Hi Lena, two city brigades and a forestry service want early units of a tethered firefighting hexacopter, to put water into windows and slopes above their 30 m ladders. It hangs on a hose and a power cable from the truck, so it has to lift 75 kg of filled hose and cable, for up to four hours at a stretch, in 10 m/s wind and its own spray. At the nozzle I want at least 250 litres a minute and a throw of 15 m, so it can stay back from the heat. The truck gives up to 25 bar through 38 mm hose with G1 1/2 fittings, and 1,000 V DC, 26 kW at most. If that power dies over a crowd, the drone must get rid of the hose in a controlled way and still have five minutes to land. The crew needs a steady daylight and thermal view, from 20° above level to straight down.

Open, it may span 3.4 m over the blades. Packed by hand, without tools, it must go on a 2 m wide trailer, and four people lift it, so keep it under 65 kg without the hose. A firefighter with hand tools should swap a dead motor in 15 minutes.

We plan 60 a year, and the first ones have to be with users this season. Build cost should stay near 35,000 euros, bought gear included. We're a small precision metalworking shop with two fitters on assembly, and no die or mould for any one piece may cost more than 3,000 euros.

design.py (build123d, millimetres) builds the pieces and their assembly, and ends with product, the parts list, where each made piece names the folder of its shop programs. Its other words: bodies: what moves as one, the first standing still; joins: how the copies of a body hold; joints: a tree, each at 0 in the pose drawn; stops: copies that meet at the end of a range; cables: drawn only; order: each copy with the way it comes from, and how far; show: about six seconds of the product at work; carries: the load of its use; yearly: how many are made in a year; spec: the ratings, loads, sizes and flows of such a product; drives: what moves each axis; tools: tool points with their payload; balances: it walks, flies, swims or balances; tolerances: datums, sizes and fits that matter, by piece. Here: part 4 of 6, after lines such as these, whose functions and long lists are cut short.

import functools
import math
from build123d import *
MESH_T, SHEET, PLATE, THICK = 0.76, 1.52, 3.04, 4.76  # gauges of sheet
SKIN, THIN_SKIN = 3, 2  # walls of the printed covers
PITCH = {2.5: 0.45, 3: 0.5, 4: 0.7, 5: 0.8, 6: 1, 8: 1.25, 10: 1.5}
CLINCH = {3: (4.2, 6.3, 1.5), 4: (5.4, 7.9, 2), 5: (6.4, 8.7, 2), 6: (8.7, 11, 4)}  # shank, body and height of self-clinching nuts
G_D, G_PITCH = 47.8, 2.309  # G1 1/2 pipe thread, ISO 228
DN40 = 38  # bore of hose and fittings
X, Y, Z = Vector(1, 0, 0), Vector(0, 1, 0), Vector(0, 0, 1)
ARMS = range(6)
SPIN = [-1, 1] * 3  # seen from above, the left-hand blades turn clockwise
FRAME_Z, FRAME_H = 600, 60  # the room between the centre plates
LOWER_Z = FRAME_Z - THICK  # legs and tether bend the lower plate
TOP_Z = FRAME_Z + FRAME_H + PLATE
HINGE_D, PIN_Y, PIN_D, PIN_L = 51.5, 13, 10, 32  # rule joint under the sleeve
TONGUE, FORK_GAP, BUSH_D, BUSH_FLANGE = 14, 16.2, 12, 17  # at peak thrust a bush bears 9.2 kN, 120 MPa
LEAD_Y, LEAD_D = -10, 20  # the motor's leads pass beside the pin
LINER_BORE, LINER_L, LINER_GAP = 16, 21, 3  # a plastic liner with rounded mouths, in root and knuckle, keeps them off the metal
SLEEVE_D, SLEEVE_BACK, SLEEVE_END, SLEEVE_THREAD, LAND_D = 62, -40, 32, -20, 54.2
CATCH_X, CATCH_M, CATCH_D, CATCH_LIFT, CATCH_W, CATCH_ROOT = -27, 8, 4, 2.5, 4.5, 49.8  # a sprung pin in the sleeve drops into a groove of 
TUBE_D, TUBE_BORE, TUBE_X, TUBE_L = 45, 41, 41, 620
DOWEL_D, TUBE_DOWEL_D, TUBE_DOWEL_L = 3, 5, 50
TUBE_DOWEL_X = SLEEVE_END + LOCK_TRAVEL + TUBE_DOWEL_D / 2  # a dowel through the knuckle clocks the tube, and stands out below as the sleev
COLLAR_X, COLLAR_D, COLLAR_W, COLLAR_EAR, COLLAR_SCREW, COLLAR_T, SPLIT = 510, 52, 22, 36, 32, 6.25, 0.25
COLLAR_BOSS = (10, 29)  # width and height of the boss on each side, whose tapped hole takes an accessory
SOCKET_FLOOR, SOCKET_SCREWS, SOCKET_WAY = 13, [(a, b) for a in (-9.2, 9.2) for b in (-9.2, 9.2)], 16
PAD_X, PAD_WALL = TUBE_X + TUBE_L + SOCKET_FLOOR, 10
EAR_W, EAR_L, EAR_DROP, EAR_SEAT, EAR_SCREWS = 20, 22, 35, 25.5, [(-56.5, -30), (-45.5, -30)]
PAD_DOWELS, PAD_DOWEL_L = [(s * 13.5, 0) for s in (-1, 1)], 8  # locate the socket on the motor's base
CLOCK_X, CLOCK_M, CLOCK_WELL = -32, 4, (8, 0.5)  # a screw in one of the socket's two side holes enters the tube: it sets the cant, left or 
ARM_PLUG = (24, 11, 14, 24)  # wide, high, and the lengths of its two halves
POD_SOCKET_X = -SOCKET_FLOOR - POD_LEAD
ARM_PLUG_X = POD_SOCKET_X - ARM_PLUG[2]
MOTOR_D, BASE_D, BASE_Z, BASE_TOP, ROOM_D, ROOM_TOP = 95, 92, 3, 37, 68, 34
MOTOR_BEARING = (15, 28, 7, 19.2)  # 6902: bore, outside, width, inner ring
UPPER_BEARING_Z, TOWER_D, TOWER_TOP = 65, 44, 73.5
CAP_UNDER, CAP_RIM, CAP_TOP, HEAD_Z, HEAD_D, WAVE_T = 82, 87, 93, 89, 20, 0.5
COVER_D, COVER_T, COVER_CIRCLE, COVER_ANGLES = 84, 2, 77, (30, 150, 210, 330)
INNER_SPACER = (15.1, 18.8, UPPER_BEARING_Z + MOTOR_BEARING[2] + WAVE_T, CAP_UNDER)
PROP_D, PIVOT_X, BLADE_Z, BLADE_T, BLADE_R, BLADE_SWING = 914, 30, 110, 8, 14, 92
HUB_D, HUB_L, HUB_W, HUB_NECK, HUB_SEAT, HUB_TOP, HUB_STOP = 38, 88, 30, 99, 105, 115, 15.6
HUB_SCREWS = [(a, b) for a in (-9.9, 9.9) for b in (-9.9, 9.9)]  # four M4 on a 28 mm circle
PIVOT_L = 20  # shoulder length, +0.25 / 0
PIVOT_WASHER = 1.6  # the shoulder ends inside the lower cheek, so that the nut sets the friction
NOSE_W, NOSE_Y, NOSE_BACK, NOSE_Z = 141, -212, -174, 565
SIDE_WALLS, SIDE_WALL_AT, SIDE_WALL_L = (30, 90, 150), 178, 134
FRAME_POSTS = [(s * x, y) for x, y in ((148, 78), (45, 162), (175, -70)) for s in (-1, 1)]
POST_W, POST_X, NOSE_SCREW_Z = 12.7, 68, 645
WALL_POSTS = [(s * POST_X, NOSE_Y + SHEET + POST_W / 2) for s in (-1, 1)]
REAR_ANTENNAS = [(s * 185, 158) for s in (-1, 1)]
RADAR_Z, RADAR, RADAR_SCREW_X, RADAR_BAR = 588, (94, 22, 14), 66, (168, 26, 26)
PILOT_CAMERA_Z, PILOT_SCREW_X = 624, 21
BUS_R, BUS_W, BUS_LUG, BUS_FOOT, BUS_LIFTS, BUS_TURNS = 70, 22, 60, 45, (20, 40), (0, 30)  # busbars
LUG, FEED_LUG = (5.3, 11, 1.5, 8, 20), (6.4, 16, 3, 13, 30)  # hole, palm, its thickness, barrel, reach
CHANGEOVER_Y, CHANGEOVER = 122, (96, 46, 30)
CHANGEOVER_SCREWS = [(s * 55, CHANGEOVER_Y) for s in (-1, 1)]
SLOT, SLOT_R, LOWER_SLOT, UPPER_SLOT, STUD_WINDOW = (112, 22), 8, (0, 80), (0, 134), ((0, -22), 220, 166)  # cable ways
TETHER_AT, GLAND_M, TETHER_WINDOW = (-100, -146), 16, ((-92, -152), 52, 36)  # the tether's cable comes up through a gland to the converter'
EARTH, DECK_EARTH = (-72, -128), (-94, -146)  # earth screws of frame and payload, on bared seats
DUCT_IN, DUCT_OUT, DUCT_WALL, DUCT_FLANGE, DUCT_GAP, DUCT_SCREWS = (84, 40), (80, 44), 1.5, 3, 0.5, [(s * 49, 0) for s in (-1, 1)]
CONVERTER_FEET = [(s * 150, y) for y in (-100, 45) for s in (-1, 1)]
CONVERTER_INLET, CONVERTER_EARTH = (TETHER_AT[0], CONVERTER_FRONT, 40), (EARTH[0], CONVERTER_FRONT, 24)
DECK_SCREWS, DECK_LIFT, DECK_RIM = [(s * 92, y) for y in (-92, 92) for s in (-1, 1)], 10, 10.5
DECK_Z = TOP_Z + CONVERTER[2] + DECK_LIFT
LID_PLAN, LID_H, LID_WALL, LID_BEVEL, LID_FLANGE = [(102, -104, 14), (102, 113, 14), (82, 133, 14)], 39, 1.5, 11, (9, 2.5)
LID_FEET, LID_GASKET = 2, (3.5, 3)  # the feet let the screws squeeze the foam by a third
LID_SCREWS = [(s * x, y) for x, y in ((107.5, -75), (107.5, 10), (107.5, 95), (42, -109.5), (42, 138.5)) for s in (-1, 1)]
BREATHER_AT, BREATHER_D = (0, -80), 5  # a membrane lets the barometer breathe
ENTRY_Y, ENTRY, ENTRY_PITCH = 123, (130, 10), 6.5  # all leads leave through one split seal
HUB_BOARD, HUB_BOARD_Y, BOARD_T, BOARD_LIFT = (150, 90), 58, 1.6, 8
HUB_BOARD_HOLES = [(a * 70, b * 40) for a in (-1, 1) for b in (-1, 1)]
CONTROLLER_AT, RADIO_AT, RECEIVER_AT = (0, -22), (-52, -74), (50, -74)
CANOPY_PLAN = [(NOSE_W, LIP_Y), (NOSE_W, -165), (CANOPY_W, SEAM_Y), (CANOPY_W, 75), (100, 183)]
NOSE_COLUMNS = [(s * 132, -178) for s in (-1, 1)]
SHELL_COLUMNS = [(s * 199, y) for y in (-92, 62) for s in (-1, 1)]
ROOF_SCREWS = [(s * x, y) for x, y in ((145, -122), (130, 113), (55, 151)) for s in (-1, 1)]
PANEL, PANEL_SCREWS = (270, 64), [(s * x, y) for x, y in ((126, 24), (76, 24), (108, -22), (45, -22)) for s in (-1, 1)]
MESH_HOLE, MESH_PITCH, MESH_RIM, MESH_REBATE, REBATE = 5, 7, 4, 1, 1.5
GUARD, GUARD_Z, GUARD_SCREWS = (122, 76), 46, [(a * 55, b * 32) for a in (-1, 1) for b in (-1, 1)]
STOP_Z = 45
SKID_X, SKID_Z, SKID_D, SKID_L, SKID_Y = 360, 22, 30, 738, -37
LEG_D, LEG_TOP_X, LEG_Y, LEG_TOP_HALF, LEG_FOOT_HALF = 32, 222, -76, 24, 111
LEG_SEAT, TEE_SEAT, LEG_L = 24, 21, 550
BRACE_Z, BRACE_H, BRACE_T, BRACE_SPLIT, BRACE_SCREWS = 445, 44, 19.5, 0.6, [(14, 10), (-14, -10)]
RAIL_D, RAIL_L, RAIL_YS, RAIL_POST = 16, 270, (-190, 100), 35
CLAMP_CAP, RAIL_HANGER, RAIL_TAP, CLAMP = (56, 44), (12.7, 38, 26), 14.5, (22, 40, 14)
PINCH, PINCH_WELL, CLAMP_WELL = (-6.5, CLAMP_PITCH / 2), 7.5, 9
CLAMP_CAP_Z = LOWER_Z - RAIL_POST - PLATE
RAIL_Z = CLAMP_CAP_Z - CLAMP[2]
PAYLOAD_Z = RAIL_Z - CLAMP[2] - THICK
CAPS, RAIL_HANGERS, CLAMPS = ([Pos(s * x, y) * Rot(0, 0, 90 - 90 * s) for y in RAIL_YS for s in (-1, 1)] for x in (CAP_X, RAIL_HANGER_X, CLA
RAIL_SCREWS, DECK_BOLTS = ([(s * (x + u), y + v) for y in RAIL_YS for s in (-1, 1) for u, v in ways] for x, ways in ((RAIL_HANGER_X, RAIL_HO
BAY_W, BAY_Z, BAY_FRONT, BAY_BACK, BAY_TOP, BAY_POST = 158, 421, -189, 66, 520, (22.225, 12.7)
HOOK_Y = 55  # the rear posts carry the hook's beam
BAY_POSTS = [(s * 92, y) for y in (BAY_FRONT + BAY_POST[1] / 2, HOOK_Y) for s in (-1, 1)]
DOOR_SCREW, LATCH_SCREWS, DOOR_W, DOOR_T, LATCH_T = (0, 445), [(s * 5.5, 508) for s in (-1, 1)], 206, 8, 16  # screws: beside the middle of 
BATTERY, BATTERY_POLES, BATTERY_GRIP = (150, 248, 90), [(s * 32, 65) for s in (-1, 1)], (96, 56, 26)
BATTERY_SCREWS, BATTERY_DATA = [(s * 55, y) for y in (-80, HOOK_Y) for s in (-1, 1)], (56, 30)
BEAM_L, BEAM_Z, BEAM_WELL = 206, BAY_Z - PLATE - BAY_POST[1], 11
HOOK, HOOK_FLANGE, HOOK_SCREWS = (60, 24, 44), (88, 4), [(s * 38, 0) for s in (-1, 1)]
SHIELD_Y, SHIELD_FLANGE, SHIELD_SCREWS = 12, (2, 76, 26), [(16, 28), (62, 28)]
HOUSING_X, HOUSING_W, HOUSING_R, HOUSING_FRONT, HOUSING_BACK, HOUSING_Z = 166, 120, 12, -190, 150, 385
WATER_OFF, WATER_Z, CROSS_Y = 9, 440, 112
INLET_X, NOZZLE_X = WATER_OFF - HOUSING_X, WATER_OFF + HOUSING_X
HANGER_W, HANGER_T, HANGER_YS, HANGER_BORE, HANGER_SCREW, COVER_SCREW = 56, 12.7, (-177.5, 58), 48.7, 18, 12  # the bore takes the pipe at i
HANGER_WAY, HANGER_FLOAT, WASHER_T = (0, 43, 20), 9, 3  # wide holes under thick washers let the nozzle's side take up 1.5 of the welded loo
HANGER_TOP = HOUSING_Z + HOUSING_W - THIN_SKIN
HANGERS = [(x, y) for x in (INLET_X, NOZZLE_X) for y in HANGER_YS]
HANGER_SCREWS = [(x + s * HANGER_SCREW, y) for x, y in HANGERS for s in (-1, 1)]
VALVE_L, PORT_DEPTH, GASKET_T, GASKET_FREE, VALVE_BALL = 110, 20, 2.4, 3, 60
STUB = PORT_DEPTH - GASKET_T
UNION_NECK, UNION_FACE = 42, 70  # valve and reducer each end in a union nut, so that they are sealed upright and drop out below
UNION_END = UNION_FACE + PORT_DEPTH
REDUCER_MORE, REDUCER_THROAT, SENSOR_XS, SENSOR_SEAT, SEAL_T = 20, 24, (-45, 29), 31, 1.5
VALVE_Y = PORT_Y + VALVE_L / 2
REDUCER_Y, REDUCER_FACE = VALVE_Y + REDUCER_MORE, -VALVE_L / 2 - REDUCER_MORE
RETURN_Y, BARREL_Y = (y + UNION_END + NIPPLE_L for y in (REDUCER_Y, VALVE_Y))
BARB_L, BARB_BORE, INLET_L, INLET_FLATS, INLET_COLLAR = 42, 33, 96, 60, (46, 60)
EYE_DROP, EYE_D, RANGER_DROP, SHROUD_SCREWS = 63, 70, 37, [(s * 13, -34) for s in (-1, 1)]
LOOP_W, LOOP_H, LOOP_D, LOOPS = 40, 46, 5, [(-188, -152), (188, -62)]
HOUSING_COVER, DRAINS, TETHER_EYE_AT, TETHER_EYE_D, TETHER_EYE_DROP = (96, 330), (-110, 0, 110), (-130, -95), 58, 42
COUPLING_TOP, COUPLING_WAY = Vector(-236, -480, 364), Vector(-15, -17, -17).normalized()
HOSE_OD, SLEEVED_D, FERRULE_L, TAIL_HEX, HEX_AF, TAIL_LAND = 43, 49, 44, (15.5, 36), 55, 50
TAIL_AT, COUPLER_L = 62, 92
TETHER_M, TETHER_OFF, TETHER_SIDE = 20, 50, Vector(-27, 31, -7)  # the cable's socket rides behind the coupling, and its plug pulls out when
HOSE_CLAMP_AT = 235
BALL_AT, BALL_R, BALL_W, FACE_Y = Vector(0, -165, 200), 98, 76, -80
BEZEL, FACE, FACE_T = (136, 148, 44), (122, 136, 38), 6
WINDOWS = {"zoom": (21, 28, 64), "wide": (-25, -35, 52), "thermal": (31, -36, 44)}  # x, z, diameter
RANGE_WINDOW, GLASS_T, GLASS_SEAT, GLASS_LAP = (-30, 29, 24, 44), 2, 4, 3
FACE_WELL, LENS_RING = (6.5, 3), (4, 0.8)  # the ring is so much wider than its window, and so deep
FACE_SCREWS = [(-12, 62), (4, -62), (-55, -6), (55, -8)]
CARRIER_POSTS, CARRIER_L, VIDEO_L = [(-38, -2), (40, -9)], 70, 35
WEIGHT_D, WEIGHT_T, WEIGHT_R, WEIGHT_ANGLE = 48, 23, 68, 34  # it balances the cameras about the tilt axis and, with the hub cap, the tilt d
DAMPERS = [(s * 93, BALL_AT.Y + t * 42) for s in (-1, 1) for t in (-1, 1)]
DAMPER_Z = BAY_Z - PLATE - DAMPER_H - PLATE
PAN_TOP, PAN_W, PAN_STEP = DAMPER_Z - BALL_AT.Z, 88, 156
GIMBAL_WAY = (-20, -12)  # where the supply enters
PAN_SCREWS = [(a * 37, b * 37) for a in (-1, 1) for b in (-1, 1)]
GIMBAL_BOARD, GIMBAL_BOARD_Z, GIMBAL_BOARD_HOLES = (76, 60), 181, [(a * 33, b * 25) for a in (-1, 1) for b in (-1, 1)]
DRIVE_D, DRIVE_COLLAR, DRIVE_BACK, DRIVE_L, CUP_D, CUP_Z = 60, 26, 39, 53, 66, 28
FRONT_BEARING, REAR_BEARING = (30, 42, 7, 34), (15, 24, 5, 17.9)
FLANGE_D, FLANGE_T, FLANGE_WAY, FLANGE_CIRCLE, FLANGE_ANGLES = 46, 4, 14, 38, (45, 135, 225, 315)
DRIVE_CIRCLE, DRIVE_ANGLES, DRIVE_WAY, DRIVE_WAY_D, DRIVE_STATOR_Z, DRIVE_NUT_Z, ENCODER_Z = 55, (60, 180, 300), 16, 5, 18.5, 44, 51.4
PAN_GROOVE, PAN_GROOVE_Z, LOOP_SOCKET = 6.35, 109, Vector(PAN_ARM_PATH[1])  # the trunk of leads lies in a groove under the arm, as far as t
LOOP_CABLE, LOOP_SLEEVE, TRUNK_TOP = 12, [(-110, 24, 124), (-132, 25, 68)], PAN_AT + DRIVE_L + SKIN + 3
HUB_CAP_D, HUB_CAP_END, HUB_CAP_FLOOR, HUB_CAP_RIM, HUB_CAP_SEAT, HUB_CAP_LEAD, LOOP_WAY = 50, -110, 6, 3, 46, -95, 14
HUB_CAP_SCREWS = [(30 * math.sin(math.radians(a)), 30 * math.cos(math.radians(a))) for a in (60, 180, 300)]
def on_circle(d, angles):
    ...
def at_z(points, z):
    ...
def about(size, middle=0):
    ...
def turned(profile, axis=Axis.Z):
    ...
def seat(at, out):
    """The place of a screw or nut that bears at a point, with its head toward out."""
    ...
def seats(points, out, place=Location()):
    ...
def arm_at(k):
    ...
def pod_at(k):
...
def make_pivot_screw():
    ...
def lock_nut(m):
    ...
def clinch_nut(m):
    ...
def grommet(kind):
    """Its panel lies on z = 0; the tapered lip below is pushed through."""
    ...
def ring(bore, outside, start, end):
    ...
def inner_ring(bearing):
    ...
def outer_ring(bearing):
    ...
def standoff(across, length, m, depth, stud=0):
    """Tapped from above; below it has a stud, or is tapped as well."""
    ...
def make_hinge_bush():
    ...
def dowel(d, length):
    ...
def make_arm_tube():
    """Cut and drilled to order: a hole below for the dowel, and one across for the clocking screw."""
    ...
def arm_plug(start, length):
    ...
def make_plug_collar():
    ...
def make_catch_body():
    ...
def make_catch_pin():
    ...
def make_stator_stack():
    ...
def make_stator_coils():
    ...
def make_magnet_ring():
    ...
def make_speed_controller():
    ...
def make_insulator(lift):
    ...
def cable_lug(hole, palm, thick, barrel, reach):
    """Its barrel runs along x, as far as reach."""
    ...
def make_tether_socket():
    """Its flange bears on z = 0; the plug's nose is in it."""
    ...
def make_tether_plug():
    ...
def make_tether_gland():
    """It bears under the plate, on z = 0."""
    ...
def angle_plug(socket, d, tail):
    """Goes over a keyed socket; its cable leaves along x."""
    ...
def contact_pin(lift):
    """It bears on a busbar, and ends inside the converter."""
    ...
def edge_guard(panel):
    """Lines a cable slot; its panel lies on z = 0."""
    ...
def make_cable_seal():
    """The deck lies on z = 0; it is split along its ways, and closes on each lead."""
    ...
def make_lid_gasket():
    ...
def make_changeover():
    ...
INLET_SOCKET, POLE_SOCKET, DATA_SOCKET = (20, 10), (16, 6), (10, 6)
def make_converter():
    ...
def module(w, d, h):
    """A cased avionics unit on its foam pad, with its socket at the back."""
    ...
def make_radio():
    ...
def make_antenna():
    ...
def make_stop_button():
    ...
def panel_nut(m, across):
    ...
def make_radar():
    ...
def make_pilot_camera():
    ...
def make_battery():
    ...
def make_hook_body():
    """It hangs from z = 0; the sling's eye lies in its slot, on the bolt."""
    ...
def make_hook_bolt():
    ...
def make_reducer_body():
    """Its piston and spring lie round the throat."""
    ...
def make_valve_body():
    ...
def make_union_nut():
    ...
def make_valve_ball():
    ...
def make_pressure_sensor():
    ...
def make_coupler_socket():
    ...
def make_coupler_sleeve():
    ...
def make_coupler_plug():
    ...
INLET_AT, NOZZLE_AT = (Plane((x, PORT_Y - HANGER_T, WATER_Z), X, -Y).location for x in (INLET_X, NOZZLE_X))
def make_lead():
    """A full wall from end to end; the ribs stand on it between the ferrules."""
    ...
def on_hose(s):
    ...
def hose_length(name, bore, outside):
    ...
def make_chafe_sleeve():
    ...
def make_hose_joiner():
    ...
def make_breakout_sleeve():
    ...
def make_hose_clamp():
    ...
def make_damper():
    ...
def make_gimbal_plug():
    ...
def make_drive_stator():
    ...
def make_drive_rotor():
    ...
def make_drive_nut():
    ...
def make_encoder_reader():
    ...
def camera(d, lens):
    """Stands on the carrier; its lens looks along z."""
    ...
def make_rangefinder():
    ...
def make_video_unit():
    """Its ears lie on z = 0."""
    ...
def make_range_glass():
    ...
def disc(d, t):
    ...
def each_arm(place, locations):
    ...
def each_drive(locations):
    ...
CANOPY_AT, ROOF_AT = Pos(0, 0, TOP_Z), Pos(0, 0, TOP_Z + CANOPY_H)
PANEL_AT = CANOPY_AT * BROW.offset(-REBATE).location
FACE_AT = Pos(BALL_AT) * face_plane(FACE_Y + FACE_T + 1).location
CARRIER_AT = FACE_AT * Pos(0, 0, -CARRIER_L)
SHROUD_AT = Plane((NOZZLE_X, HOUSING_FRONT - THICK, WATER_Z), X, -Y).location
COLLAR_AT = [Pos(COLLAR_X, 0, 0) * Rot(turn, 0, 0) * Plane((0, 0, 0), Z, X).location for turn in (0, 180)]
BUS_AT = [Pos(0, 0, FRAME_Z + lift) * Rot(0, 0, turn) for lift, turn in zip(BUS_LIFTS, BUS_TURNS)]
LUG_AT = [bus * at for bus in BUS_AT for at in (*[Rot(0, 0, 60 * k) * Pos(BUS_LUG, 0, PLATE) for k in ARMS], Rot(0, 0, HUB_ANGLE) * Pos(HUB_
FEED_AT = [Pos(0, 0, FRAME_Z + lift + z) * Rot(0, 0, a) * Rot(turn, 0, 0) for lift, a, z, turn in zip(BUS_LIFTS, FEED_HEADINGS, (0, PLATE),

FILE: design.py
CONTACT_AT = [[bus * Pos(x, y, PLATE) for x, y in CONTACTS] for bus in BUS_AT]
EARTH_AT = [Pos(*EARTH, FRAME_Z) * Rot(0, 0, 270), Pos(*EARTH, LOWER_Z) * Rot(0, 0, 90) * Rot(180, 0, 0), Pos(*DECK_EARTH, PAYLOAD_Z + THICK) * Rot(0, 0, 90)]
INLET_PLUG_AT = CANOPY_AT * Plane(CONVERTER_INLET, -Z, -Y).location
BATTERY_AT = Pos(0, 0, BAY_Z + SHEET)
POLE_PLUG_AT = [BATTERY_AT * Plane((x, BAY_FRONT + 2 + BATTERY[1], z), Z, Y).location for x, z in BATTERY_POLES]
DATA_PLUG_AT = BATTERY_AT * Plane((BATTERY_DATA[0], BAY_FRONT + 2 + BATTERY[1], BATTERY_DATA[1]), Z, Y).location
HOOK_AT, LID_AT = Pos(0, HOOK_Y, BEAM_Z), Pos(0, 0, DECK_Z + SHEET)
BRACKET_AT = Plane(COUPLING_TOP + COUPLING_WAY * (TAIL_AT + TAIL_HEX[0]), TETHER_SIDE - COUPLING_WAY * TETHER_SIDE.dot(COUPLING_WAY), -COUPLING_WAY).location
TETHER_PLUG_AT = BRACKET_AT * Pos(TETHER_OFF, 0, 0)
VIDEO_AT = CARRIER_AT * Pos(0, 0, -SHEET - VIDEO_L)
COVER_AT = [Pos(s * HOUSING_X, 0, HOUSING_Z - SHEET) for s in SIDES]
DRAIN_AT = COVER_AT[1] * seat((0, DRAINS[0], SHEET), -Z)
HUB_BOARD_AT = Pos(0, HUB_BOARD_Y, DECK_Z + BOARD_LIFT)
GIMBAL_BOARD_AT = Pos(BALL_AT + Z * GIMBAL_BOARD_Z)
CLAMP_AT = [Pos(0, 0, RAIL_Z) * at * Rot(turn, 0, 0) for turn in (180, 0) for at in CLAMPS]
PIVOTS = [(s * PIVOT_X, 0) for s in (1, -1)]
SCREWS = {
    "Lower root screw": ("ISO7380", 5, 12, seats(at_z(ROOT_PLAN, LOWER_Z), -Z)),
    "Upper root screw": ("ISO4762", 5, 10, seats(at_z(ROOT_PLAN, TOP_Z), Z)),
    "Leg screw": ("ISO4762", 5, 16, seats(at_z(LEG_PLAN, FRAME_Z), Z)),
    "Lower post screw": ("ISO7380", 4, 12, seats(at_z(FRAME_POSTS + WALL_POSTS, LOWER_Z), -Z)),
    "Upper post screw": ("ISO4762", 4, 10, seats(at_z(FRAME_POSTS + WALL_POSTS, TOP_Z), Z)),
    "Nose screw": ("ISO7380", 4, 10, seats([(x, NOSE_Y, NOSE_SCREW_Z) for x, _ in WALL_POSTS], -Y)),
    "Pilot camera screw": ("ISO7380", 4, 12, seats([(s * PILOT_SCREW_X, NOSE_Y - 3, NOSE_SCREW_Z) for s in SIDES], -Y)),
    "Radar screw": ("ISO7380", 4, 30, seats([(s * RADAR_SCREW_X, NOSE_Y - RADAR_BAR[2] + 3, RADAR_Z) for s in SIDES], -Y)),
    "Insulator screw": ("ISO7380", 4, 10, seats(at_z(BUS_FEET[0] + BUS_FEET[1], LOWER_Z), -Z)),
    "Busbar screw": ("ISO4762", 4, 8, [at for bus in BUS_AT for at in seats(at_z(BUS_FEET[0], PLATE), Z, bus)]),
    "Lug screw": ("ISO4762", 5, 8, [at * Pos(0, 0, LUG[2]) for at in LUG_AT]),
    "Earth screw": ("ISO4762", 5, 16, [at * Pos(0, 0, LUG[2]) for at in EARTH_AT[::2]]),
    "Feed screw": ("ISO4762", 6, 10, [at * Pos(0, 0, FEED_LUG[2]) for at in FEED_AT]),
    "Changeover screw": ("ISO4762", 4, 16, seats(at_z(CHANGEOVER_SCREWS, FRAME_Z + 3), Z)),
    "Converter screw": ("ISO4762", 5, 10, seats(at_z(CONVERTER_FEET, TOP_Z + 4), Z)),
    "Deck screw": ("ISO7380", 4, 8, seats(at_z(DECK_SCREWS, DECK_Z + SHEET), Z)),
    "Hub board screw": ("ISO4762", 3, 8, seats(at_z(HUB_BOARD_HOLES, BOARD_T), Z, HUB_BOARD_AT)),
    "Lid screw": ("ISO4762", 3, 8, seats(at_z(LID_SCREWS, LID_FEET + LID_FLANGE[1]), Z, LID_AT)),
    "Duct screw": ("ISO4762", 3, 8, [at for face in FAN_FACES for at in seats(at_z(DUCT_SCREWS, DUCT_FLANGE), Z, CANOPY_AT * face)]),
    "Canopy screw": ("ISO4762", 4, 10, seats(at_z(NOSE_COLUMNS + SHELL_COLUMNS, TOP_Z + 5), Z)),
    "Roof screw": ("TAPPING", 2.9, 9.5, seats(at_z(ROOF_SCREWS, -THIN_SKIN), -Z, ROOF_AT)),
    "Panel screw": ("TAPPING", 2.9, 9.5, seats(at_z(PANEL_SCREWS, SHEET), Z, PANEL_AT)),
    "Guard screw": ("ISO7380", 3, 6, [at for guard in GUARDS for at in seats(at_z(GUARD_SCREWS, SHEET + THIN_SKIN), Z, CANOPY_AT * guard.location)]),
    "Brace screw": ("TAPPING", 4.2, 25, [at for s in SIDES for at in seats(at_z(BRACE_SCREWS, 12), Z, brace_at(s))]),
    "Collar screw": ("ISO4762", 3, 12, each_arm(arm_at, [half * seat((COLLAR_SCREW, COLLAR_T, 0), Y) for half in COLLAR_AT])),
    "Boss screw": ("ISO7380", 4, 6, each_arm(arm_at, [half * seat((0, COLLAR_BOSS[1], 0), Y) for half in COLLAR_AT])),
    "Pinch screw": ("ISO4762", 4, EAR_W, each_arm(pod_at, seats([(x, EAR_W / 2, z) for x, z in EAR_SCREWS], Y))),
    "Clock screw": ("ISO7380", CLOCK_M, 6, [pod_at(k) * clock_at(SPIN[k]) for k in ARMS]),
    "Socket screw": ("ISO4762", 4, 20, each_arm(pod_at, seats([(-SOCKET_FLOOR, y, z) for y, z in SOCKET_SCREWS], -X))),
    "Cover screw": ("ISO7380", 3, 8, each_arm(motor_at, seats(at_z(on_circle(COVER_CIRCLE, COVER_ANGLES), BASE_Z - COVER_T), -Z))),
    "Shaft screw": ("ISO4762", 6, 12, each_arm(rotor_at, [seat((0, 0, ROOM_TOP - 1.6), -Z)])),
    "Hub screw": ("ISO4762", 4, 35, each_arm(rotor_at, seats(at_z(HUB_SCREWS, HUB_TOP + THICK), Z))),
    "Rail screw": ("ISO4762", 5, 55, seats(at_z(RAIL_SCREWS, FRAME_Z), Z)),
    "Clamp screw": ("ISO4762", 4, 25, [at * Pos(*PINCH, CLAMP[2]) for at in CLAMP_AT]),
    "Payload screw": ("ISO4762", 5, 35, seats(at_z(DECK_BOLTS, CLAMP_CAP_Z), Z)),
    "Upper bay screw": ("ISO4762", 5, 16, seats(at_z(BAY_POSTS, PAYLOAD_Z + THICK), Z)),
    "Lower bay screw": ("ISO7380", 5, 12, seats(at_z(BAY_POSTS[:2] + BATTERY_SCREWS, BAY_Z - PLATE), -Z)),
    "Beam screw": ("ISO4762", 5, 25, seats(at_z(BAY_POSTS[2:], BEAM_Z), -Z)),
    "Hook screw": ("ISO4762", 5, 16, seats(at_z(HOOK_SCREWS, -HOOK_FLANGE[1]), -Z, HOOK_AT)),
    "Door screw": ("ISO7380", 4, 16, seats(door_screws([DOOR_SCREW], DOOR_T), -Y)),
    "Latch screw": ("ISO7380", 4, 25, seats(door_screws(LATCH_SCREWS, LATCH_T), -Y)),
    "Hanger screw": ("ISO4762", 6, 40, seats(at_z(HANGER_SCREWS[:4], PAYLOAD_Z + THICK) + at_z(HANGER_SCREWS[4:], PAYLOAD_Z + THICK + WASHER_T), Z)),
    "Housing screw": ("ISO7380", 4, 10, [at for cover in COVER_AT for at in seats(at_z(COVER_SCREWS, 0), -Z, cover)]),
    "Shroud screw": ("ISO4762", 3, 25, seats(at_z(SHROUD_SCREWS, 6), Z, SHROUD_AT)),
    "Pan housing screw": ("TAPPING", 2.9, 9.5, seats(at_z(PAN_SCREWS, PAN_TOP + PLATE), Z, Pos(BALL_AT))),
    "Gimbal board screw": ("TAPPING", 2.9, 9.5, seats(at_z(GIMBAL_BOARD_HOLES, BOARD_T), Z, GIMBAL_BOARD_AT)),
    "Drive screw": ("ISO4762", 2.5, 25, each_drive(seats(at_z(on_circle(DRIVE_CIRCLE, DRIVE_ANGLES), DRIVE_L + SKIN), Z))),
    "Flange screw": ("ISO4762", 3, 8, each_drive(seats(at_z(on_circle(FLANGE_CIRCLE, FLANGE_ANGLES), -4), -Z))),
    "Hub cap screw": ("TAPPING", 2.9, 9.5, seats([(-BALL_W - HUB_CAP_RIM, y, z) for y, z in HUB_CAP_SCREWS], -X, Pos(BALL_AT))),
    "Face screw": ("TAPPING", 2.9, 9.5, seats(at_z(FACE_SCREWS, FACE_T - FACE_WELL[1]), Z, FACE_AT)),
    "Camera screw": ("ISO7380", 3, 6, seats(at_z(CAMERA_SCREWS, -SHEET), -Z, CARRIER_AT) + seats(at_z(CARRIER_POSTS, -2), -Z, VIDEO_AT)),
}


def screws(name):
    kind, m, length, places = SCREWS[name]
    screw = {"ISO4762": cap_screw, "ISO7380": button_screw, "TAPPING": tapping_screw}[kind](m, length)
    return [at * screw for at in places]


def placed(piece, places):
    return [at * piece for at in places]


def spots(points, z):
    return [Pos(x, y, z) for x, y in points]


ARM_AT, POD_AT, MOTOR_AT, ROTOR_AT = ([place(k) for k in ARMS] for place in (arm_at, pod_at, motor_at, rotor_at))
CATCH_AT = each_arm(arm_at, [Pos(CATCH_X, 0, SLEEVE_D / 2)])
BEARING_ZS = (ROOM_TOP, UPPER_BEARING_Z)
REDUCER_AT, VALVE_AT = (Plane((x, y, WATER_Z), Y, Z).location for x, y in ((INLET_X, REDUCER_Y), (NOZZLE_X, VALVE_Y)))
GASKET_AT = [at * seat(X * x, X) for at, face in ((REDUCER_AT, REDUCER_FACE), (VALVE_AT, -VALVE_L / 2)) for x in (face + STUB, UNION_FACE)] + [
    along_coupling(TAIL_AT + TAIL_HEX[1] + s) for s in (STUB, COUPLER_L - PORT_DEPTH)]
COUPLER_AT = along_coupling(TAIL_AT + TAIL_HEX[1])

SENSOR_AT = [REDUCER_AT * Pos(x, 0, SENSOR_SEAT) for x in SENSOR_XS]
GRIP_AT = [Pos(BALL_AT) * at for at in (*[seat(LOOP_SOCKET + X * 6 * s, X * s) for s in SIDES], Pos(HUB_CAP_LEAD, 0, 17))]
GLASS_AT = {name: FACE_AT * Pos(x, z, FACE_T - GLASS_SEAT) for name, (x, z, _) in WINDOWS.items()}

if __name__ == "__main__":
    assembly = Compound(children=[
        Pos(0, 0, LOWER_Z) * make_lower_plate(),  # Lower plate
        Pos(0, 0, TOP_Z - PLATE) * make_upper_plate(),  # Upper plate
        *placed(make_side_wall(), [at * Pos(0, PLATE / 2, FRAME_Z + FRAME_H / 2) * Rot(90, 0, 0) for at, _ in WALLS[:3]]),  # Side wall
        *placed(make_short_wall(), [at * Pos(0, PLATE / 2, FRAME_Z + FRAME_H / 2) * Rot(90, 0, 0) for at, _ in WALLS[3:]]),  # Short wall
        Pos() * make_nose_wall(),  # Nose wall
        *placed(make_wall_post(), spots(WALL_POSTS, FRAME_Z)),  # Wall post
        *placed(standoff(7, FRAME_H, 4, 10), spots(FRAME_POSTS, FRAME_Z)),  # Frame post
        Pos(0, NOSE_Y, RADAR_Z) * make_radar_bracket(),  # Radar bracket
        Pos(0, NOSE_Y + RADAR[2] - 2 - RADAR_BAR[2], RADAR_Z) * make_radar(),  # Radar
        Pos(0, NOSE_Y, PILOT_CAMERA_Z) * make_pilot_camera(),  # Pilot camera
        *placed(lock_nut(4), seats([(s * x, NOSE_Y + SHEET, z) for x, z in ((PILOT_SCREW_X, NOSE_SCREW_Z), (RADAR_SCREW_X, RADAR_Z)) for s in SIDES], Y)),  # Nose nut
        *placed(make_insulator(BUS_LIFTS[0]), spots(BUS_FEET[0], FRAME_Z)),  # Low insulator
        *placed(make_insulator(BUS_LIFTS[1]), spots(BUS_FEET[1], FRAME_Z)),  # Tall insulator
        *placed(make_busbar(), BUS_AT),  # Busbar
        *placed(cable_lug(*LUG), LUG_AT + EARTH_AT),  # Lug
        *placed(clinch_nut(5), [at * seat((0, 0, -PLATE), -Z) for at in LUG_AT]),  # Lug nut
        *placed(clinch_nut(6), [at * seat((0, 0, -PLATE), -Z) for pins, feed in zip(CONTACT_AT, FEED_AT) for at in (*pins, feed)]),  # Feed nut
        *placed(contact_pin(BUS_LIFTS[0]), CONTACT_AT[0]),  # Long contact
        *placed(contact_pin(BUS_LIFTS[1]), CONTACT_AT[1]),  # Short contact
        *placed(cable_lug(*FEED_LUG), FEED_AT),  # Feed lug
        *placed(lock_nut(5), seats([(*EARTH, LOWER_Z - LUG[2]), (*DECK_EARTH, PAYLOAD_Z)], -Z)),  # Earth nut
        Pos(*TETHER_AT, LOWER_Z) * make_tether_gland(),  # Tether gland
        Pos(*TETHER_AT, FRAME_Z) * panel_nut(GLAND_M, 20),  # Gland nut
        Pos(*LOWER_SLOT, LOWER_Z) * edge_guard(THICK),  # Lower edge guard
        Pos(*UPPER_SLOT, TOP_Z - PLATE) * edge_guard(PLATE),  # Upper edge guard
        *placed(lock_nut(4), seats(at_z(CHANGEOVER_SCREWS, LOWER_Z), -Z)),  # Changeover nut
        *placed(clinch_nut(5), seats(at_z(CONVERTER_FEET, TOP_Z - PLATE), -Z)),  # Converter nut
        *placed(clinch_nut(4), seats(at_z(NOSE_COLUMNS + SHELL_COLUMNS, TOP_Z - PLATE), -Z)),  # Canopy nut
        *placed(clinch_nut(6), seats(at_z(REAR_ANTENNAS, TOP_Z - PLATE), -Z)),  # Antenna nut
        *placed(clinch_nut(3), [at for guard in GUARDS for at in seats(at_z(GUARD_SCREWS, 0), -Z, CANOPY_AT * guard.location)]),  # Guard nut
        *placed(grommet("plate"), [WALLS[n][0] * seat((s * SIDE_WALL_L / 4, -PLATE / 2, FRAME_Z + FRAME_H / 2), Y) for n, s in ((0, -1), (2, 1))] + [Pos(BALL_AT) * Pos(*GIMBAL_WAY, PAN_TOP)]),  # Plate grommet
        seat((0, NOSE_Y, RADAR_Z), Y) * grommet("small"),  # Small grommet
        DRAIN_AT * grommet("cover"),  # Cover grommet
        Pos(0, CHANGEOVER_Y, FRAME_Z) * make_changeover(),  # Changeover
        CANOPY_AT * make_converter(),  # Converter
        INLET_PLUG_AT * angle_plug(INLET_SOCKET, 26, 14),  # Converter plug
        *placed(make_air_duct(), [CANOPY_AT * face for face in FAN_FACES]),  # Air duct
        *placed(standoff(8, DECK_LIFT, 4, 8, 6), spots(DECK_SCREWS, DECK_Z - DECK_LIFT)),  # Deck post
        Pos(0, 0, DECK_Z) * make_avionics_deck(),  # Avionics deck
        *placed(ring(3, CLINCH[3][0], 0, BOARD_LIFT), [HUB_BOARD_AT * at for at in spots(HUB_BOARD_HOLES, -BOARD_LIFT)]),  # Board standoff
        HUB_BOARD_AT * make_hub_board(),  # Hub board
        Pos(*CONTROLLER_AT, DECK_Z + SHEET) * module(72, 48, 20),  # Flight controller
        Pos(*RADIO_AT, DECK_Z + SHEET) * make_radio(),  # Radio
        Pos(*RECEIVER_AT, DECK_Z + SHEET) * module(52, 40, 16),  # Satellite receiver
        Pos(0, ENTRY_Y, DECK_Z) * make_cable_seal(),  # Cable seal
        LID_AT * Pos(*BREATHER_AT) * disc(12, 0.4),  # Breather
        *placed(clinch_nut(3), seats(at_z(LID_SCREWS, DECK_Z), -Z)),  # Lid nut
        LID_AT * make_lid_gasket(),  # Lid gasket
        LID_AT * make_avionics_lid(),  # Avionics lid
        *placed(make_antenna(), spots(FRONT_ANTENNAS + REAR_ANTENNAS, TOP_Z)),  # Antenna
        CANOPY_AT * make_canopy_nose(),  # Canopy nose
        CANOPY_AT * make_canopy_shell(),  # Canopy shell
        ROOF_AT * make_canopy_roof(),  # Canopy roof
        PANEL_AT * make_front_panel(),  # Front panel
        ROOF_AT * FRONT_FACET.offset(-MESH_REBATE).location * make_front_mesh(),  # Front mesh
        *placed(make_side_mesh(), [ROOF_AT * facet.offset(-MESH_REBATE).location for facet in SIDE_FACETS]),  # Side mesh
        *placed(make_side_guard(), [CANOPY_AT * guard.location for guard in GUARDS]),  # Side guard
        CANOPY_AT * seat((0, CANOPY_PLAN[-1][1], STOP_Z), Y) * make_stop_button(),  # Stop button
        CANOPY_AT * seat((0, CANOPY_PLAN[-1][1] - THIN_SKIN, STOP_Z), -Y) * panel_nut(16, 19),  # Button nut
        *placed(make_leg_socket(), [leg_at(*leg) for leg in LEGS]),  # Leg socket
        *placed(ring(LEG_D - 4, LEG_D, 0, LEG_L), [leg_at(*leg, True) * Pos(0, 0, TEE_SEAT) for leg in LEGS]),  # Leg
        *placed(make_skid_tee(), [leg_at(*leg, True) for leg in LEGS]),  # Skid tee
        *placed(ring(SKID_D - 4, SKID_D, *about(SKID_L)), seats([(s * SKID_X, SKID_Y, SKID_Z) for s in SIDES], Y)),  # Skid
        *placed(make_skid_cap(), [seat((s * SKID_X, SKID_Y + t * SKID_L / 2, SKID_Z), Y * t) for s, t in LEGS]),  # Skid cap
        *placed(make_leg_brace(), [brace_at(s) * Rot(0, turn, 0) for s in SIDES for turn in (0, 180)]),  # Leg brace
        *placed(make_arm_root(), ARM_AT),  # Arm root
        *placed(dowel(PIN_D, PIN_L), each_arm(arm_at, [Pos(0, PIN_Y, -PIN_L / 2)])),  # Hinge pin
        *placed(make_arm_knuckle(), ARM_AT),  # Arm knuckle
        *placed(make_hinge_bush(), each_arm(arm_at, [seat((0, PIN_Y, s * TONGUE / 2), Z * s) for s in SIDES])),  # Hinge bush
        *placed(make_lead_liner(), each_arm(arm_at, [Pos(x, LEAD_Y, 0) for x in (-LINER_GAP - LINER_L, 0)])),  # Lead liner
        *placed(make_lock_sleeve(), ARM_AT),  # Lock sleeve
        *placed(make_catch_body(), CATCH_AT),  # Catch body
        *placed(make_catch_pin(), CATCH_AT),  # Catch pin
        *placed(make_arm_tube(), ARM_AT),  # Arm tube
        *placed(dowel(TUBE_DOWEL_D, TUBE_DOWEL_L), each_arm(arm_at, [Pos(TUBE_DOWEL_X, 0, TUBE_BORE / 2 - 0.2 - TUBE_DOWEL_L)])),  # Tube dowel
        *placed(make_collar_half(), each_arm(arm_at, COLLAR_AT)),  # Collar half
        *placed(make_motor_socket(), POD_AT),  # Motor socket
        *placed(dowel(DOWEL_D, PAD_DOWEL_L), each_arm(pod_at, seats([(-3, y, z) for y, z in PAD_DOWELS], X))),  # Pad dowel
        *placed(ring(SOCKET_WAY - 2, SOCKET_WAY - 0.05, -SOCKET_FLOOR, PAD_WALL), each_arm(pod_at, [Rot(0, 90, 0)])),  # Pod sleeve
        *placed(arm_plug(POD_SOCKET_X, ARM_PLUG[2]), POD_AT),  # Pod socket
        *placed(arm_plug(ARM_PLUG_X, ARM_PLUG[3]), POD_AT),  # Arm plug
        *placed(make_plug_collar(), POD_AT),  # Plug collar
        *placed(make_motor_base(), MOTOR_AT),  # Motor base
        *placed(make_base_cover(), each_arm(motor_at, [Pos(0, 0, BASE_Z)])),  # Base cover
        *placed(make_speed_controller(), each_arm(motor_at, [Pos(0, 0, BASE_Z)])),  # Speed controller
        *placed(make_stator_stack(), MOTOR_AT),  # Stator stack
        *placed(make_stator_coils(), MOTOR_AT),  # Stator coils
        *placed(outer_ring(MOTOR_BEARING), each_arm(motor_at, [Pos(0, 0, z) for z in BEARING_ZS])),  # Motor bearing outer
        *placed(inner_ring(MOTOR_BEARING), each_arm(motor_at, [Pos(0, 0, z) for z in BEARING_ZS])),  # Motor bearing inner
        *placed(make_outer_spacer(), MOTOR_AT),  # Outer spacer
        *placed(make_inner_spacer(), ROTOR_AT),  # Inner spacer
        *placed(ring(15.2, 19, 0, WAVE_T), each_arm(rotor_at, [Pos(0, 0, INNER_SPACER[2] - WAVE_T)])),  # Wave washer
        *placed(make_magnet_ring(), ROTOR_AT),  # Magnet ring
        *placed(make_bell_cap(), ROTOR_AT),  # Bell cap
        *placed(make_motor_shaft(), ROTOR_AT),  # Motor shaft
        *placed(ring(6.4, 18, 0, 1.6), each_arm(rotor_at, [Pos(0, 0, ROOM_TOP - 1.6)])),  # Shaft washer
        *placed(make_prop_hub(), ROTOR_AT),  # Prop hub
        *placed(make_hub_plate(), each_arm(rotor_at, [Pos(0, 0, HUB_TOP)])),  # Hub plate
        *placed(make_left_blade(), [blade_at(k, side) for k in ARMS[::2] for side in (0, 1)]),  # Left blade
        *placed(make_right_blade(), [blade_at(k, side) for k in ARMS[1::2] for side in (0, 1)]),  # Right blade
        *placed(ring(8.4, 24, 0, 1), each_arm(rotor_at, spots(PIVOTS, HUB_SEAT) + spots(PIVOTS, HUB_TOP - 1))),  # Blade washer
        *placed(ring(6.4, 12, 0, PIVOT_WASHER), each_arm(rotor_at, spots(PIVOTS, HUB_NECK - PIVOT_WASHER))),  # Pivot washer
        *placed(lock_nut(6), each_arm(rotor_at, seats(at_z(PIVOTS, HUB_NECK - PIVOT_WASHER), -Z))),  # Pivot nut
        *placed(ring(5.3, 10, 0, RAIL_POST), spots(RAIL_SCREWS, LOWER_Z - RAIL_POST)),  # Rail spacer
        *placed(make_clamp_cap(), [Pos(0, 0, CLAMP_CAP_Z) * at for at in CAPS]),  # Clamp cap
        *placed(make_rail_hanger(), [Pos(0, 0, RAIL_Z) * at for at in RAIL_HANGERS]),  # Rail hanger
        *placed(make_rail_clamp(), CLAMP_AT),  # Rail clamp
        *placed(ring(RAIL_D - 4, RAIL_D, *about(RAIL_L)), seats([(0, y, RAIL_Z) for y in RAIL_YS], X)),  # Rail
        Pos(0, 0, PAYLOAD_Z) * make_payload_deck(),  # Payload deck
        *placed(clinch_nut(5), seats(at_z(DECK_BOLTS, PAYLOAD_Z), -Z)),  # Rail nut
        *placed(make_bay_post(), spots(BAY_POSTS, BAY_Z)),  # Bay post
        Pos(0, 0, BAY_Z - PLATE) * make_bay_floor(),  # Bay floor
        Pos() * make_battery_case(),  # Battery case
        BATTERY_AT * make_battery(),  # Battery
        *placed(angle_plug(POLE_SOCKET, 22, 17), POLE_PLUG_AT),  # Battery plug
        DATA_PLUG_AT * angle_plug(DATA_SOCKET, 15, 7),  # Battery data plug
        Pos() * make_battery_door(),  # Battery door
        HOOK_AT * make_hook_beam(),  # Hook beam
        HOOK_AT * make_hook_body(),  # Hook body
        HOOK_AT * make_hook_bolt(),  # Hook bolt
        Pos() * make_spray_shield(),  # Spray shield
        *placed(turned([(0, 0), (4, 0), (4, 12, -0.4), (0, 12)]), seats(at_z(SHIELD_SCREWS, BAY_Z), -Z)),  # Shield stud
        *placed(lock_nut(4), seats(at_z(SHIELD_SCREWS, BAY_Z - PLATE - SHEET), -Z)),  # Shield nut
        Pos() * make_inlet_housing(),  # Inlet housing
        Pos() * make_nozzle_housing(),  # Nozzle housing
        *placed(make_housing_cover(), COVER_AT),  # Housing cover
        *placed(make_tie_loop(), spots(LOOPS, HOUSING_Z - SHEET)),  # Tie loop
        Plane((*TETHER_EYE_AT, HOUSING_Z - SHEET), X, -Y).location * make_tether_eye(),  # Tether eye
        *placed(make_pipe_hanger(), [Plane((x, y, WATER_Z), X, -Y).location for x, y in HANGERS]),  # Pipe hanger
        *placed(make_hanger_spacer(), spots(HANGER_SCREWS, HANGER_TOP)),  # Hanger spacer
        *placed(ring(6.4, 17, 0, WASHER_T), spots(HANGER_SCREWS[4:], PAYLOAD_Z + THICK)),  # Hanger washer
        Plane((INLET_X, RETURN_Y, WATER_Z), Y, -Z).location * make_return_pipe(),  # Return pipe
        Plane((INLET_X, CROSS_Y, WATER_Z), X, -Z).location * make_cross_pipe(),  # Cross pipe
        Plane((NOZZLE_X, BARREL_Y, WATER_Z), Y, Z).location * make_barrel(),  # Barrel
        *placed(make_pipe_nipple(), [at * seat(X * UNION_END, X) for at in (REDUCER_AT, VALVE_AT)]),  # Pipe nipple
        REDUCER_AT * make_reducer_body(),  # Reducer body
        REDUCER_AT * make_union_nut(),  # Reducer nut
        *placed(ring(10.7, 16, 0, SEAL_T), SENSOR_AT),  # Sensor washer
        *placed(make_pressure_sensor(), [at * Pos(0, 0, SEAL_T) for at in SENSOR_AT]),  # Pressure sensor
        VALVE_AT * make_valve_body(),  # Valve body
        VALVE_AT * make_valve_ball(),  # Valve ball
        VALVE_AT * make_union_nut(),  # Valve nut
        *placed(ring(DN40, 47, *about(GASKET_FREE, GASKET_T / 2)), GASKET_AT),  # Gasket
        INLET_AT * make_inlet(),  # Inlet
        NOZZLE_AT * make_nozzle(),  # Nozzle
        SHROUD_AT * Pos(0, 0, -THICK) * make_strap_eye(),  # Strap eye
        SHROUD_AT * make_nozzle_shroud(),  # Nozzle shroud
        SHROUD_AT * Pos(0, -RANGER_DROP, 8) * disc(14, 23),  # Range sensor
        INLET_AT * Pos(0, 0, INLET_L) * make_ferrule(),  # Inlet ferrule
        Pos() * make_lead(),  # Lead
        along_coupling(TAIL_AT, True) * make_lead_ferrule(),  # Lead ferrule
        *placed(make_hose_tail(), [BRACKET_AT * Pos(0, 0, TAIL_HEX[0]) * Rot(180, 0, 0), along_coupling(SECOND_TAIL_AT, True)]),  # Hose tail
        BRACKET_AT * make_socket_bracket(),  # Socket bracket
        TETHER_PLUG_AT * make_tether_socket(),  # Tether socket
        TETHER_PLUG_AT * make_tether_plug(),  # Tether plug
        TETHER_PLUG_AT * Pos(0, 0, PLATE) * panel_nut(TETHER_M, 24),  # Socket nut
        COUPLER_AT * make_coupler_socket(),  # Coupler socket
        COUPLER_AT * make_coupler_sleeve(),  # Coupler sleeve
        COUPLER_AT * make_coupler_plug(),  # Coupler plug
        along_coupling(SECOND_TAIL_AT) * make_ferrule(),  # Hose ferrule
        Pos() * hose_length("hose", DN40, HOSE_OD),  # Hose
        Pos() * hose_length("guard", HOSE_OD, HOSE_OD + 4),  # Hose guard
        Pos() * make_breakout_sleeve(),  # Breakout sleeve
        on_hose(HOSE_CLAMP_AT).location * make_hose_clamp(),  # Hose clamp
        Pos() * make_chafe_sleeve(),  # Chafe sleeve
        Pos() * make_hose_joiner(),  # Hose joiner
        Pos() * hose_length("run", DN40, HOSE_OD),  # Hose run
        *placed(make_damper(), seats(at_z(DAMPERS, BAY_Z - PLATE), -Z)),  # Damper
        *placed(lock_nut(4), spots(DAMPERS, BAY_Z) + seats(at_z(DAMPERS, DAMPER_Z), -Z)),  # Damper nut
        Pos(0, BALL_AT.Y, DAMPER_Z) * make_damper_plate(),  # Damper plate
        Pos(0, BALL_AT.Y - 41, DAMPER_Z + PLATE) * make_gimbal_plug(),  # Gimbal plug
        Pos(BALL_AT) * make_pan_housing(),  # Pan housing
        GIMBAL_BOARD_AT * make_gimbal_board(),  # Gimbal board
        *placed(make_drive_housing(), DRIVES),  # Drive housing
        *placed(make_drive_cap(), DRIVES),  # Drive cap
        *placed(make_drive_shaft(), DRIVES),  # Drive shaft
        *placed(make_drive_stator(), each_drive([Pos(0, 0, DRIVE_STATOR_Z)])),  # Drive stator
        *placed(make_drive_rotor(), each_drive([Pos(0, 0, DRIVE_STATOR_Z)])),  # Drive rotor
        *placed(outer_ring(FRONT_BEARING), each_drive([Pos(0, 0, FLANGE_T + 1)])),  # Front bearing outer
        *placed(inner_ring(FRONT_BEARING), each_drive([Pos(0, 0, FLANGE_T + 1)])),  # Front bearing inner
        *placed(outer_ring(REAR_BEARING), each_drive([Pos(0, 0, DRIVE_BACK)])),  # Rear bearing outer
        *placed(inner_ring(REAR_BEARING), each_drive([Pos(0, 0, DRIVE_BACK)])),  # Rear bearing inner
        *placed(make_drive_nut(), each_drive([Pos(0, 0, DRIVE_NUT_Z)])),  # Drive nut
        *placed(ring(9, 17, 0, 1.5), each_drive([Pos(0, 0, DRIVE_NUT_Z + 5)])),  # Encoder ring
        *placed(ring(3.2, DRIVE_WAY_D - 0.05, -6.5, 0), each_drive([Pos(DRIVE_WAY, 0, DRIVE_NUT_Z)])),  # Lead grommet
        *placed(make_encoder_reader(), each_drive([Pos(0, 0, ENCODER_Z)])),  # Encoder reader
        Pos(BALL_AT) * make_pan_arm(),  # Pan arm
        Pos(BALL_AT) * make_roll_yoke(),  # Roll yoke
        Pos(BALL_AT) * make_ball_shell(),  # Ball shell
        Pos(BALL_AT) * make_hub_cap(),  # Hub cap
        seat(BALL_AT + WEIGHT_WAY * WEIGHT_R, WEIGHT_WAY) * make_counterweight(),  # Counterweight

        *placed(ring(LOOP_CABLE, LOOP_WAY - 0.05, 0, 10), GRIP_AT),  # Loop grommet
        DRIVES[0] * ring(9, FLANGE_WAY - 0.05, -5, -0.5),  # Trunk grommet
        FACE_AT * make_face_plate(),  # Face plate
        GLASS_AT["zoom"] * disc(WINDOWS["zoom"][2] - 0.6, GLASS_T),  # Zoom window
        GLASS_AT["wide"] * disc(WINDOWS["wide"][2] - 0.6, GLASS_T),  # Wide window
        GLASS_AT["thermal"] * disc(WINDOWS["thermal"][2] - 0.6, GLASS_T),  # Thermal window
        FACE_AT * Pos(*RANGE_WINDOW[:2], FACE_T - GLASS_SEAT) * make_range_glass(),  # Range window
        *placed(standoff(5.5, CARRIER_L, 3, 8, 5), [FACE_AT * seat((x, z, 0), -Z) for x, z in CARRIER_POSTS]),  # Carrier post
        CARRIER_AT * Pos(0, 0, -SHEET) * make_camera_carrier(),  # Camera carrier
        CARRIER_AT * Pos(*WINDOWS["zoom"][:2]) * camera(56, 30),  # Zoom camera
        CARRIER_AT * Pos(*WINDOWS["wide"][:2]) * camera(44, 20),  # Wide camera
        CARRIER_AT * Pos(*WINDOWS["thermal"][:2]) * camera(38, 18),  # Thermal camera
        CARRIER_AT * Pos(*RANGE_WINDOW[:2]) * make_rangefinder(),  # Rangefinder
        *placed(standoff(5.5, VIDEO_L, 3, 8, 6), seats(at_z(CARRIER_POSTS, -SHEET), -Z, CARRIER_AT)),  # Video post
        VIDEO_AT * make_video_unit(),  # Video unit
        *screws("Lower root screw"),  # Lower root screw
        *screws("Upper root screw"),  # Upper root screw
        *screws("Leg screw"),  # Leg screw
        *screws("Lower post screw"),  # Lower post screw
        *screws("Upper post screw"),  # Upper post screw
        *screws("Nose screw"),  # Nose screw
        *screws("Pilot camera screw"),  # Pilot camera screw
        *screws("Radar screw"),  # Radar screw
        *screws("Insulator screw"),  # Insulator screw
        *screws("Busbar screw"),  # Busbar screw
        *screws("Lug screw"),  # Lug screw
        *screws("Feed screw"),  # Feed screw
        *screws("Changeover screw"),  # Changeover screw
        *screws("Converter screw"),  # Converter screw
        *screws("Deck screw"),  # Deck screw
        *screws("Hub board screw"),  # Hub board screw
        *screws("Canopy screw"),  # Canopy screw
        *screws("Roof screw"),  # Roof screw
        *screws("Panel screw"),  # Panel screw
        *screws("Guard screw"),  # Guard screw
        *screws("Brace screw"),  # Brace screw
        *screws("Collar screw"),  # Collar screw
        *screws("Socket screw"),  # Socket screw
        *screws("Cover screw"),  # Cover screw
        *screws("Shaft screw"),  # Shaft screw
        *screws("Hub screw"),  # Hub screw
        *placed(make_pivot_screw(), each_arm(rotor_at, spots(PIVOTS, HUB_TOP + THICK - PIVOT_L))),  # Pivot bolt
        *screws("Rail screw"),  # Rail screw
        *screws("Clamp screw"),  # Clamp screw
        *screws("Payload screw"),  # Payload screw
        *screws("Upper bay screw"),  # Upper bay screw
        *screws("Lower bay screw"),  # Lower bay screw
        *screws("Door screw"),  # Door screw
        *screws("Latch screw"),  # Latch screw
        *screws("Earth screw"),  # Earth screw
        *screws("Hanger screw"),  # Hanger screw
        *screws("Housing screw"),  # Housing screw
        *screws("Shroud screw"),  # Shroud screw
        *screws("Pinch screw"),  # Pinch screw
        *screws("Clock screw"),  # Clock screw
        *screws("Pan housing screw"),  # Pan housing screw
        *screws("Gimbal board screw"),  # Gimbal board screw
        *screws("Drive screw"),  # Drive screw
        *screws("Flange screw"),  # Flange screw
        *screws("Hub cap screw"),  # Hub cap screw
        *screws("Face screw"),  # Face screw
        *screws("Camera screw"),  # Camera screw
        *screws("Lid screw"),  # Lid screw
        *screws("Duct screw"),  # Duct screw
        *screws("Boss screw"),  # Boss screw
        *screws("Beam screw"),  # Beam screw
        *screws("Hook screw"),  # Hook screw
    ])


# ================================================================ Product
BLACK, BRIGHT, RED, CARBON, COVERS = "#1d1e20 anodised aluminium", "aluminium", "#c4202a anodised aluminium", "#1b1b1d plastic", "#2b2c2f paint"
AL6061, SOFT_6061, AL7075, AL5052, STAINLESS = "aluminium 6061-T6", "aluminium 6061-T4", "aluminium 7075-T6", "aluminium 5052-H32", "stainless steel 304"


def made(material, finish, *names, **more):
    return {name: {"folder": name.lower().replace(" ", "_"), "material": material, "finish": finish, **more} for name in names}


def bought(name, material, finish, grams, **more):
    return {"bought": name, "material": material, "finish": finish, "grams": grams, **more}


def xyz(v):
    return [round(c, 3) + 0 for c in Vector(v)]


def thread(male, d, start, end, pitch=None):
    return {"male": male, "d": d, "pitch": pitch or PITCH[d], "from": xyz(start), "to": xyz(end)}


def taps(d, points, along, depth):
    return [thread(False, d, p, Vector(p) + along * depth) for p in points]


def post_threads(m, length, depth, stud=0):
    return taps(m, [Z * length], -Z, depth) + ([thread(True, m, (0, 0, 0), Z * -stud)] if stud else taps(m, [(0, 0, 0)], Z, depth))


def pipe_thread(male, start, end):
    return [thread(male, G_D, start, end, G_PITCH)]


MOTOR = "frameless outer-rotor brushless motor 85 x 32, 24 slots, 28 poles, 100 rpm/V, 58 V 160 A, 12 N m, leads with bullet plugs"
POD_PLUG = "keyed plug and socket, two poles of 150 A and four signal pins, 24 x 11"
DRIVE_MOTOR = "frameless brushless gimbal motor, stator 50 x 14, 18 slots, 20 poles, 12 V, 0.42 N m"
ENCODER = "magnetic encoder ring and reader 17, bore 9, absolute 14 bit, 5 V"
THIN_BEARING = "thin section bearing 30 x 42 x 7, radial, 2.9 kN"
VALVE = "motorised ball valve G1 1/2, DN40, 25 bar, union inlet, 12 V 6 W actuator with limit switches, shuts by its capacitor when the supply fails"
REDUCER = "in-line pressure reducer G1 1/2, DN40, up to 25 bar in, sealed at 3.1 bar, balanced piston, tight when shut, two gauge ports M10 x 1, union outlet"
COUPLER = "breakaway ball-lock coupling DN40, keyed by two dogs, pressure-balanced, parts at 400 N, with safety sleeve, G1 1/2 female ends, 25 bar"
RELEASE = "electric cargo release, 150 kg, opens under load, 12 V 12 W actuator, with a switch that reports it shut"
HOSE = "tether assembly: DN40 hose, 25 bar, EPDM lined and aramid braided, with a sheathed 1000 V cable along it, guard, breakout, clamp, joiner, and a laced grip with its 20 kN sling"
CATCH = "miniature index plunger M8 x 1, pin 4, stroke 2.5, spring 5 to 12 N, with rest position"
TETHER = "keyed breakaway connector, two poles, earth and a pilot contact that opens first, 1000 V DC 40 A, touch-proof, IP67"
CARBON_FIBRE = "carbon fibre laminate"
# Screws that carry thrust or payload are of class 10.9. Those that go into metal without a lock nut take threadlocker.
STRONG = [f"{name} screw" for name in ("Lower root", "Upper root", "Pinch", "Socket", "Shaft", "Hub", "Rail", "Payload", "Hanger", "Upper bay", "Beam", "Hook")]
STRONG_STEEL, A2 = {"material": "steel 10.9, black zinc flake", "finish": "blackened steel"}, {"material": "stainless steel A2", "finish": "stainless steel"}
PIECES = {
    **made(AL7075, BLACK, "Lower plate", "Upper plate", "Arm root", "Prop hub", "Hub plate"),
    **made(AL7075, BLACK, "Arm knuckle"),
    **made(AL7075, BRIGHT, "Payload deck", "Bay floor", "Damper plate", "Clamp cap", "Socket bracket"),
    **made(AL6061, BLACK, "Lock sleeve"),
    **made(AL6061, BLACK, "Wall post", "Leg socket", "Skid tee", "Collar half", "Motor socket", "Motor base", "Base cover", "Rail hanger", "Rail clamp", "Bay post", "Hook beam", "Hanger spacer",
           "Strap eye", "Drive housing", "Drive cap"),
    **made(AL6061, BLACK, "Drive shaft", threads=[thread(True, 14, Z * 45.4, Z * 49, 1)]),
    **made(AL6061, "#3a3b3e anodised aluminium", "Face plate"),
    **made(AL6061, RED, "Bell cap"),
    **made(AL6061, BRIGHT, "Outer spacer", "Inner spacer", "Pipe hanger", "Return pipe", "Cross pipe", "Barrel"),
    **made(AL6061, BRIGHT, "Pipe nipple", threads=pipe_thread(True, Z * -STUB, Z * -4)),
    **made(AL6061, BRIGHT, "Inlet", threads=pipe_thread(True, Z * (-HANGER_T - STUB), Z * (2 - HANGER_T))),
    **made(AL6061, BLACK, "Nozzle", threads=pipe_thread(True, Z * (-HANGER_T - STUB), Z * (2 - HANGER_T))),
    **made(AL6061, BRIGHT, "Hose tail", threads=pipe_thread(True, Z * (TAIL_HEX[1] + 4), Z * (TAIL_HEX[1] + STUB))),
    **made(SOFT_6061, BRIGHT, "Lead ferrule", set=True),
    **made(SOFT_6061, BRIGHT, "Inlet ferrule", folder="ferrule", set=True),
    **made(SOFT_6061, BLACK, "Hose ferrule", folder="ferrule", set=True),
    **made(AL5052, BLACK, "Side wall", "Short wall", "Nose wall", "Avionics deck", "Front mesh", "Side mesh", "Side guard", "Battery case", "Spray shield", "Housing cover", "Tie loop", "Tether eye", "Camera carrier"),
    **made(AL5052, "#a9abaf anodised aluminium", "Front panel"),
    **made(STAINLESS, "stainless steel", "Motor shaft"),
    **made("copper", "#d9772b paint", "Busbar"),  # insulated by a powder coat; only its tinned contact faces are bare
    **made("PA12", COVERS, "Canopy nose", "Canopy shell", "Canopy roof", "Radar bracket", "Leg brace", "Battery door", "Nozzle shroud", "Pan housing", "Ball shell"),
    **made("aluminium A356", COVERS, "Pan arm", "Roll yoke"),
    **made("brass C360", COVERS, "Hub cap"), **made("brass C360", "brass", "Counterweight"),
    **made("PA12", "#d0282e paint", "Inlet housing", "Nozzle housing"),
    **{f"{hand} blade": bought(f"carbon folding propeller blade, 36 inch, {turning}, balanced in pairs", CARBON_FIBRE, "#303134 plastic", 84) for hand, turning in (("Left", "clockwise"), ("Right", "anticlockwise"))},
    **made("rubber EPDM", "black rubber", "Skid cap"),
    **made("FR4", "green", "Hub board", "Gimbal board"),
    **made("PA12", COVERS, "Avionics lid"), **made("PA12", "dark grey plastic", "Air duct", "Lead liner"),
    **{name: {"bought": f"{kind} {'' if kind == 'TAPPING' else 'M'}{m}x{length}", **(STRONG_STEEL if name in STRONG else A2)} for name, (kind, m, length, _) in SCREWS.items()},
    **{f"{name} nut": {"bought": f"ISO10511 M{m}", **A2} for name, m in (("Nose", 4), ("Damper", 4), ("Changeover", 4), ("Shield", 4), ("Earth", 5))},
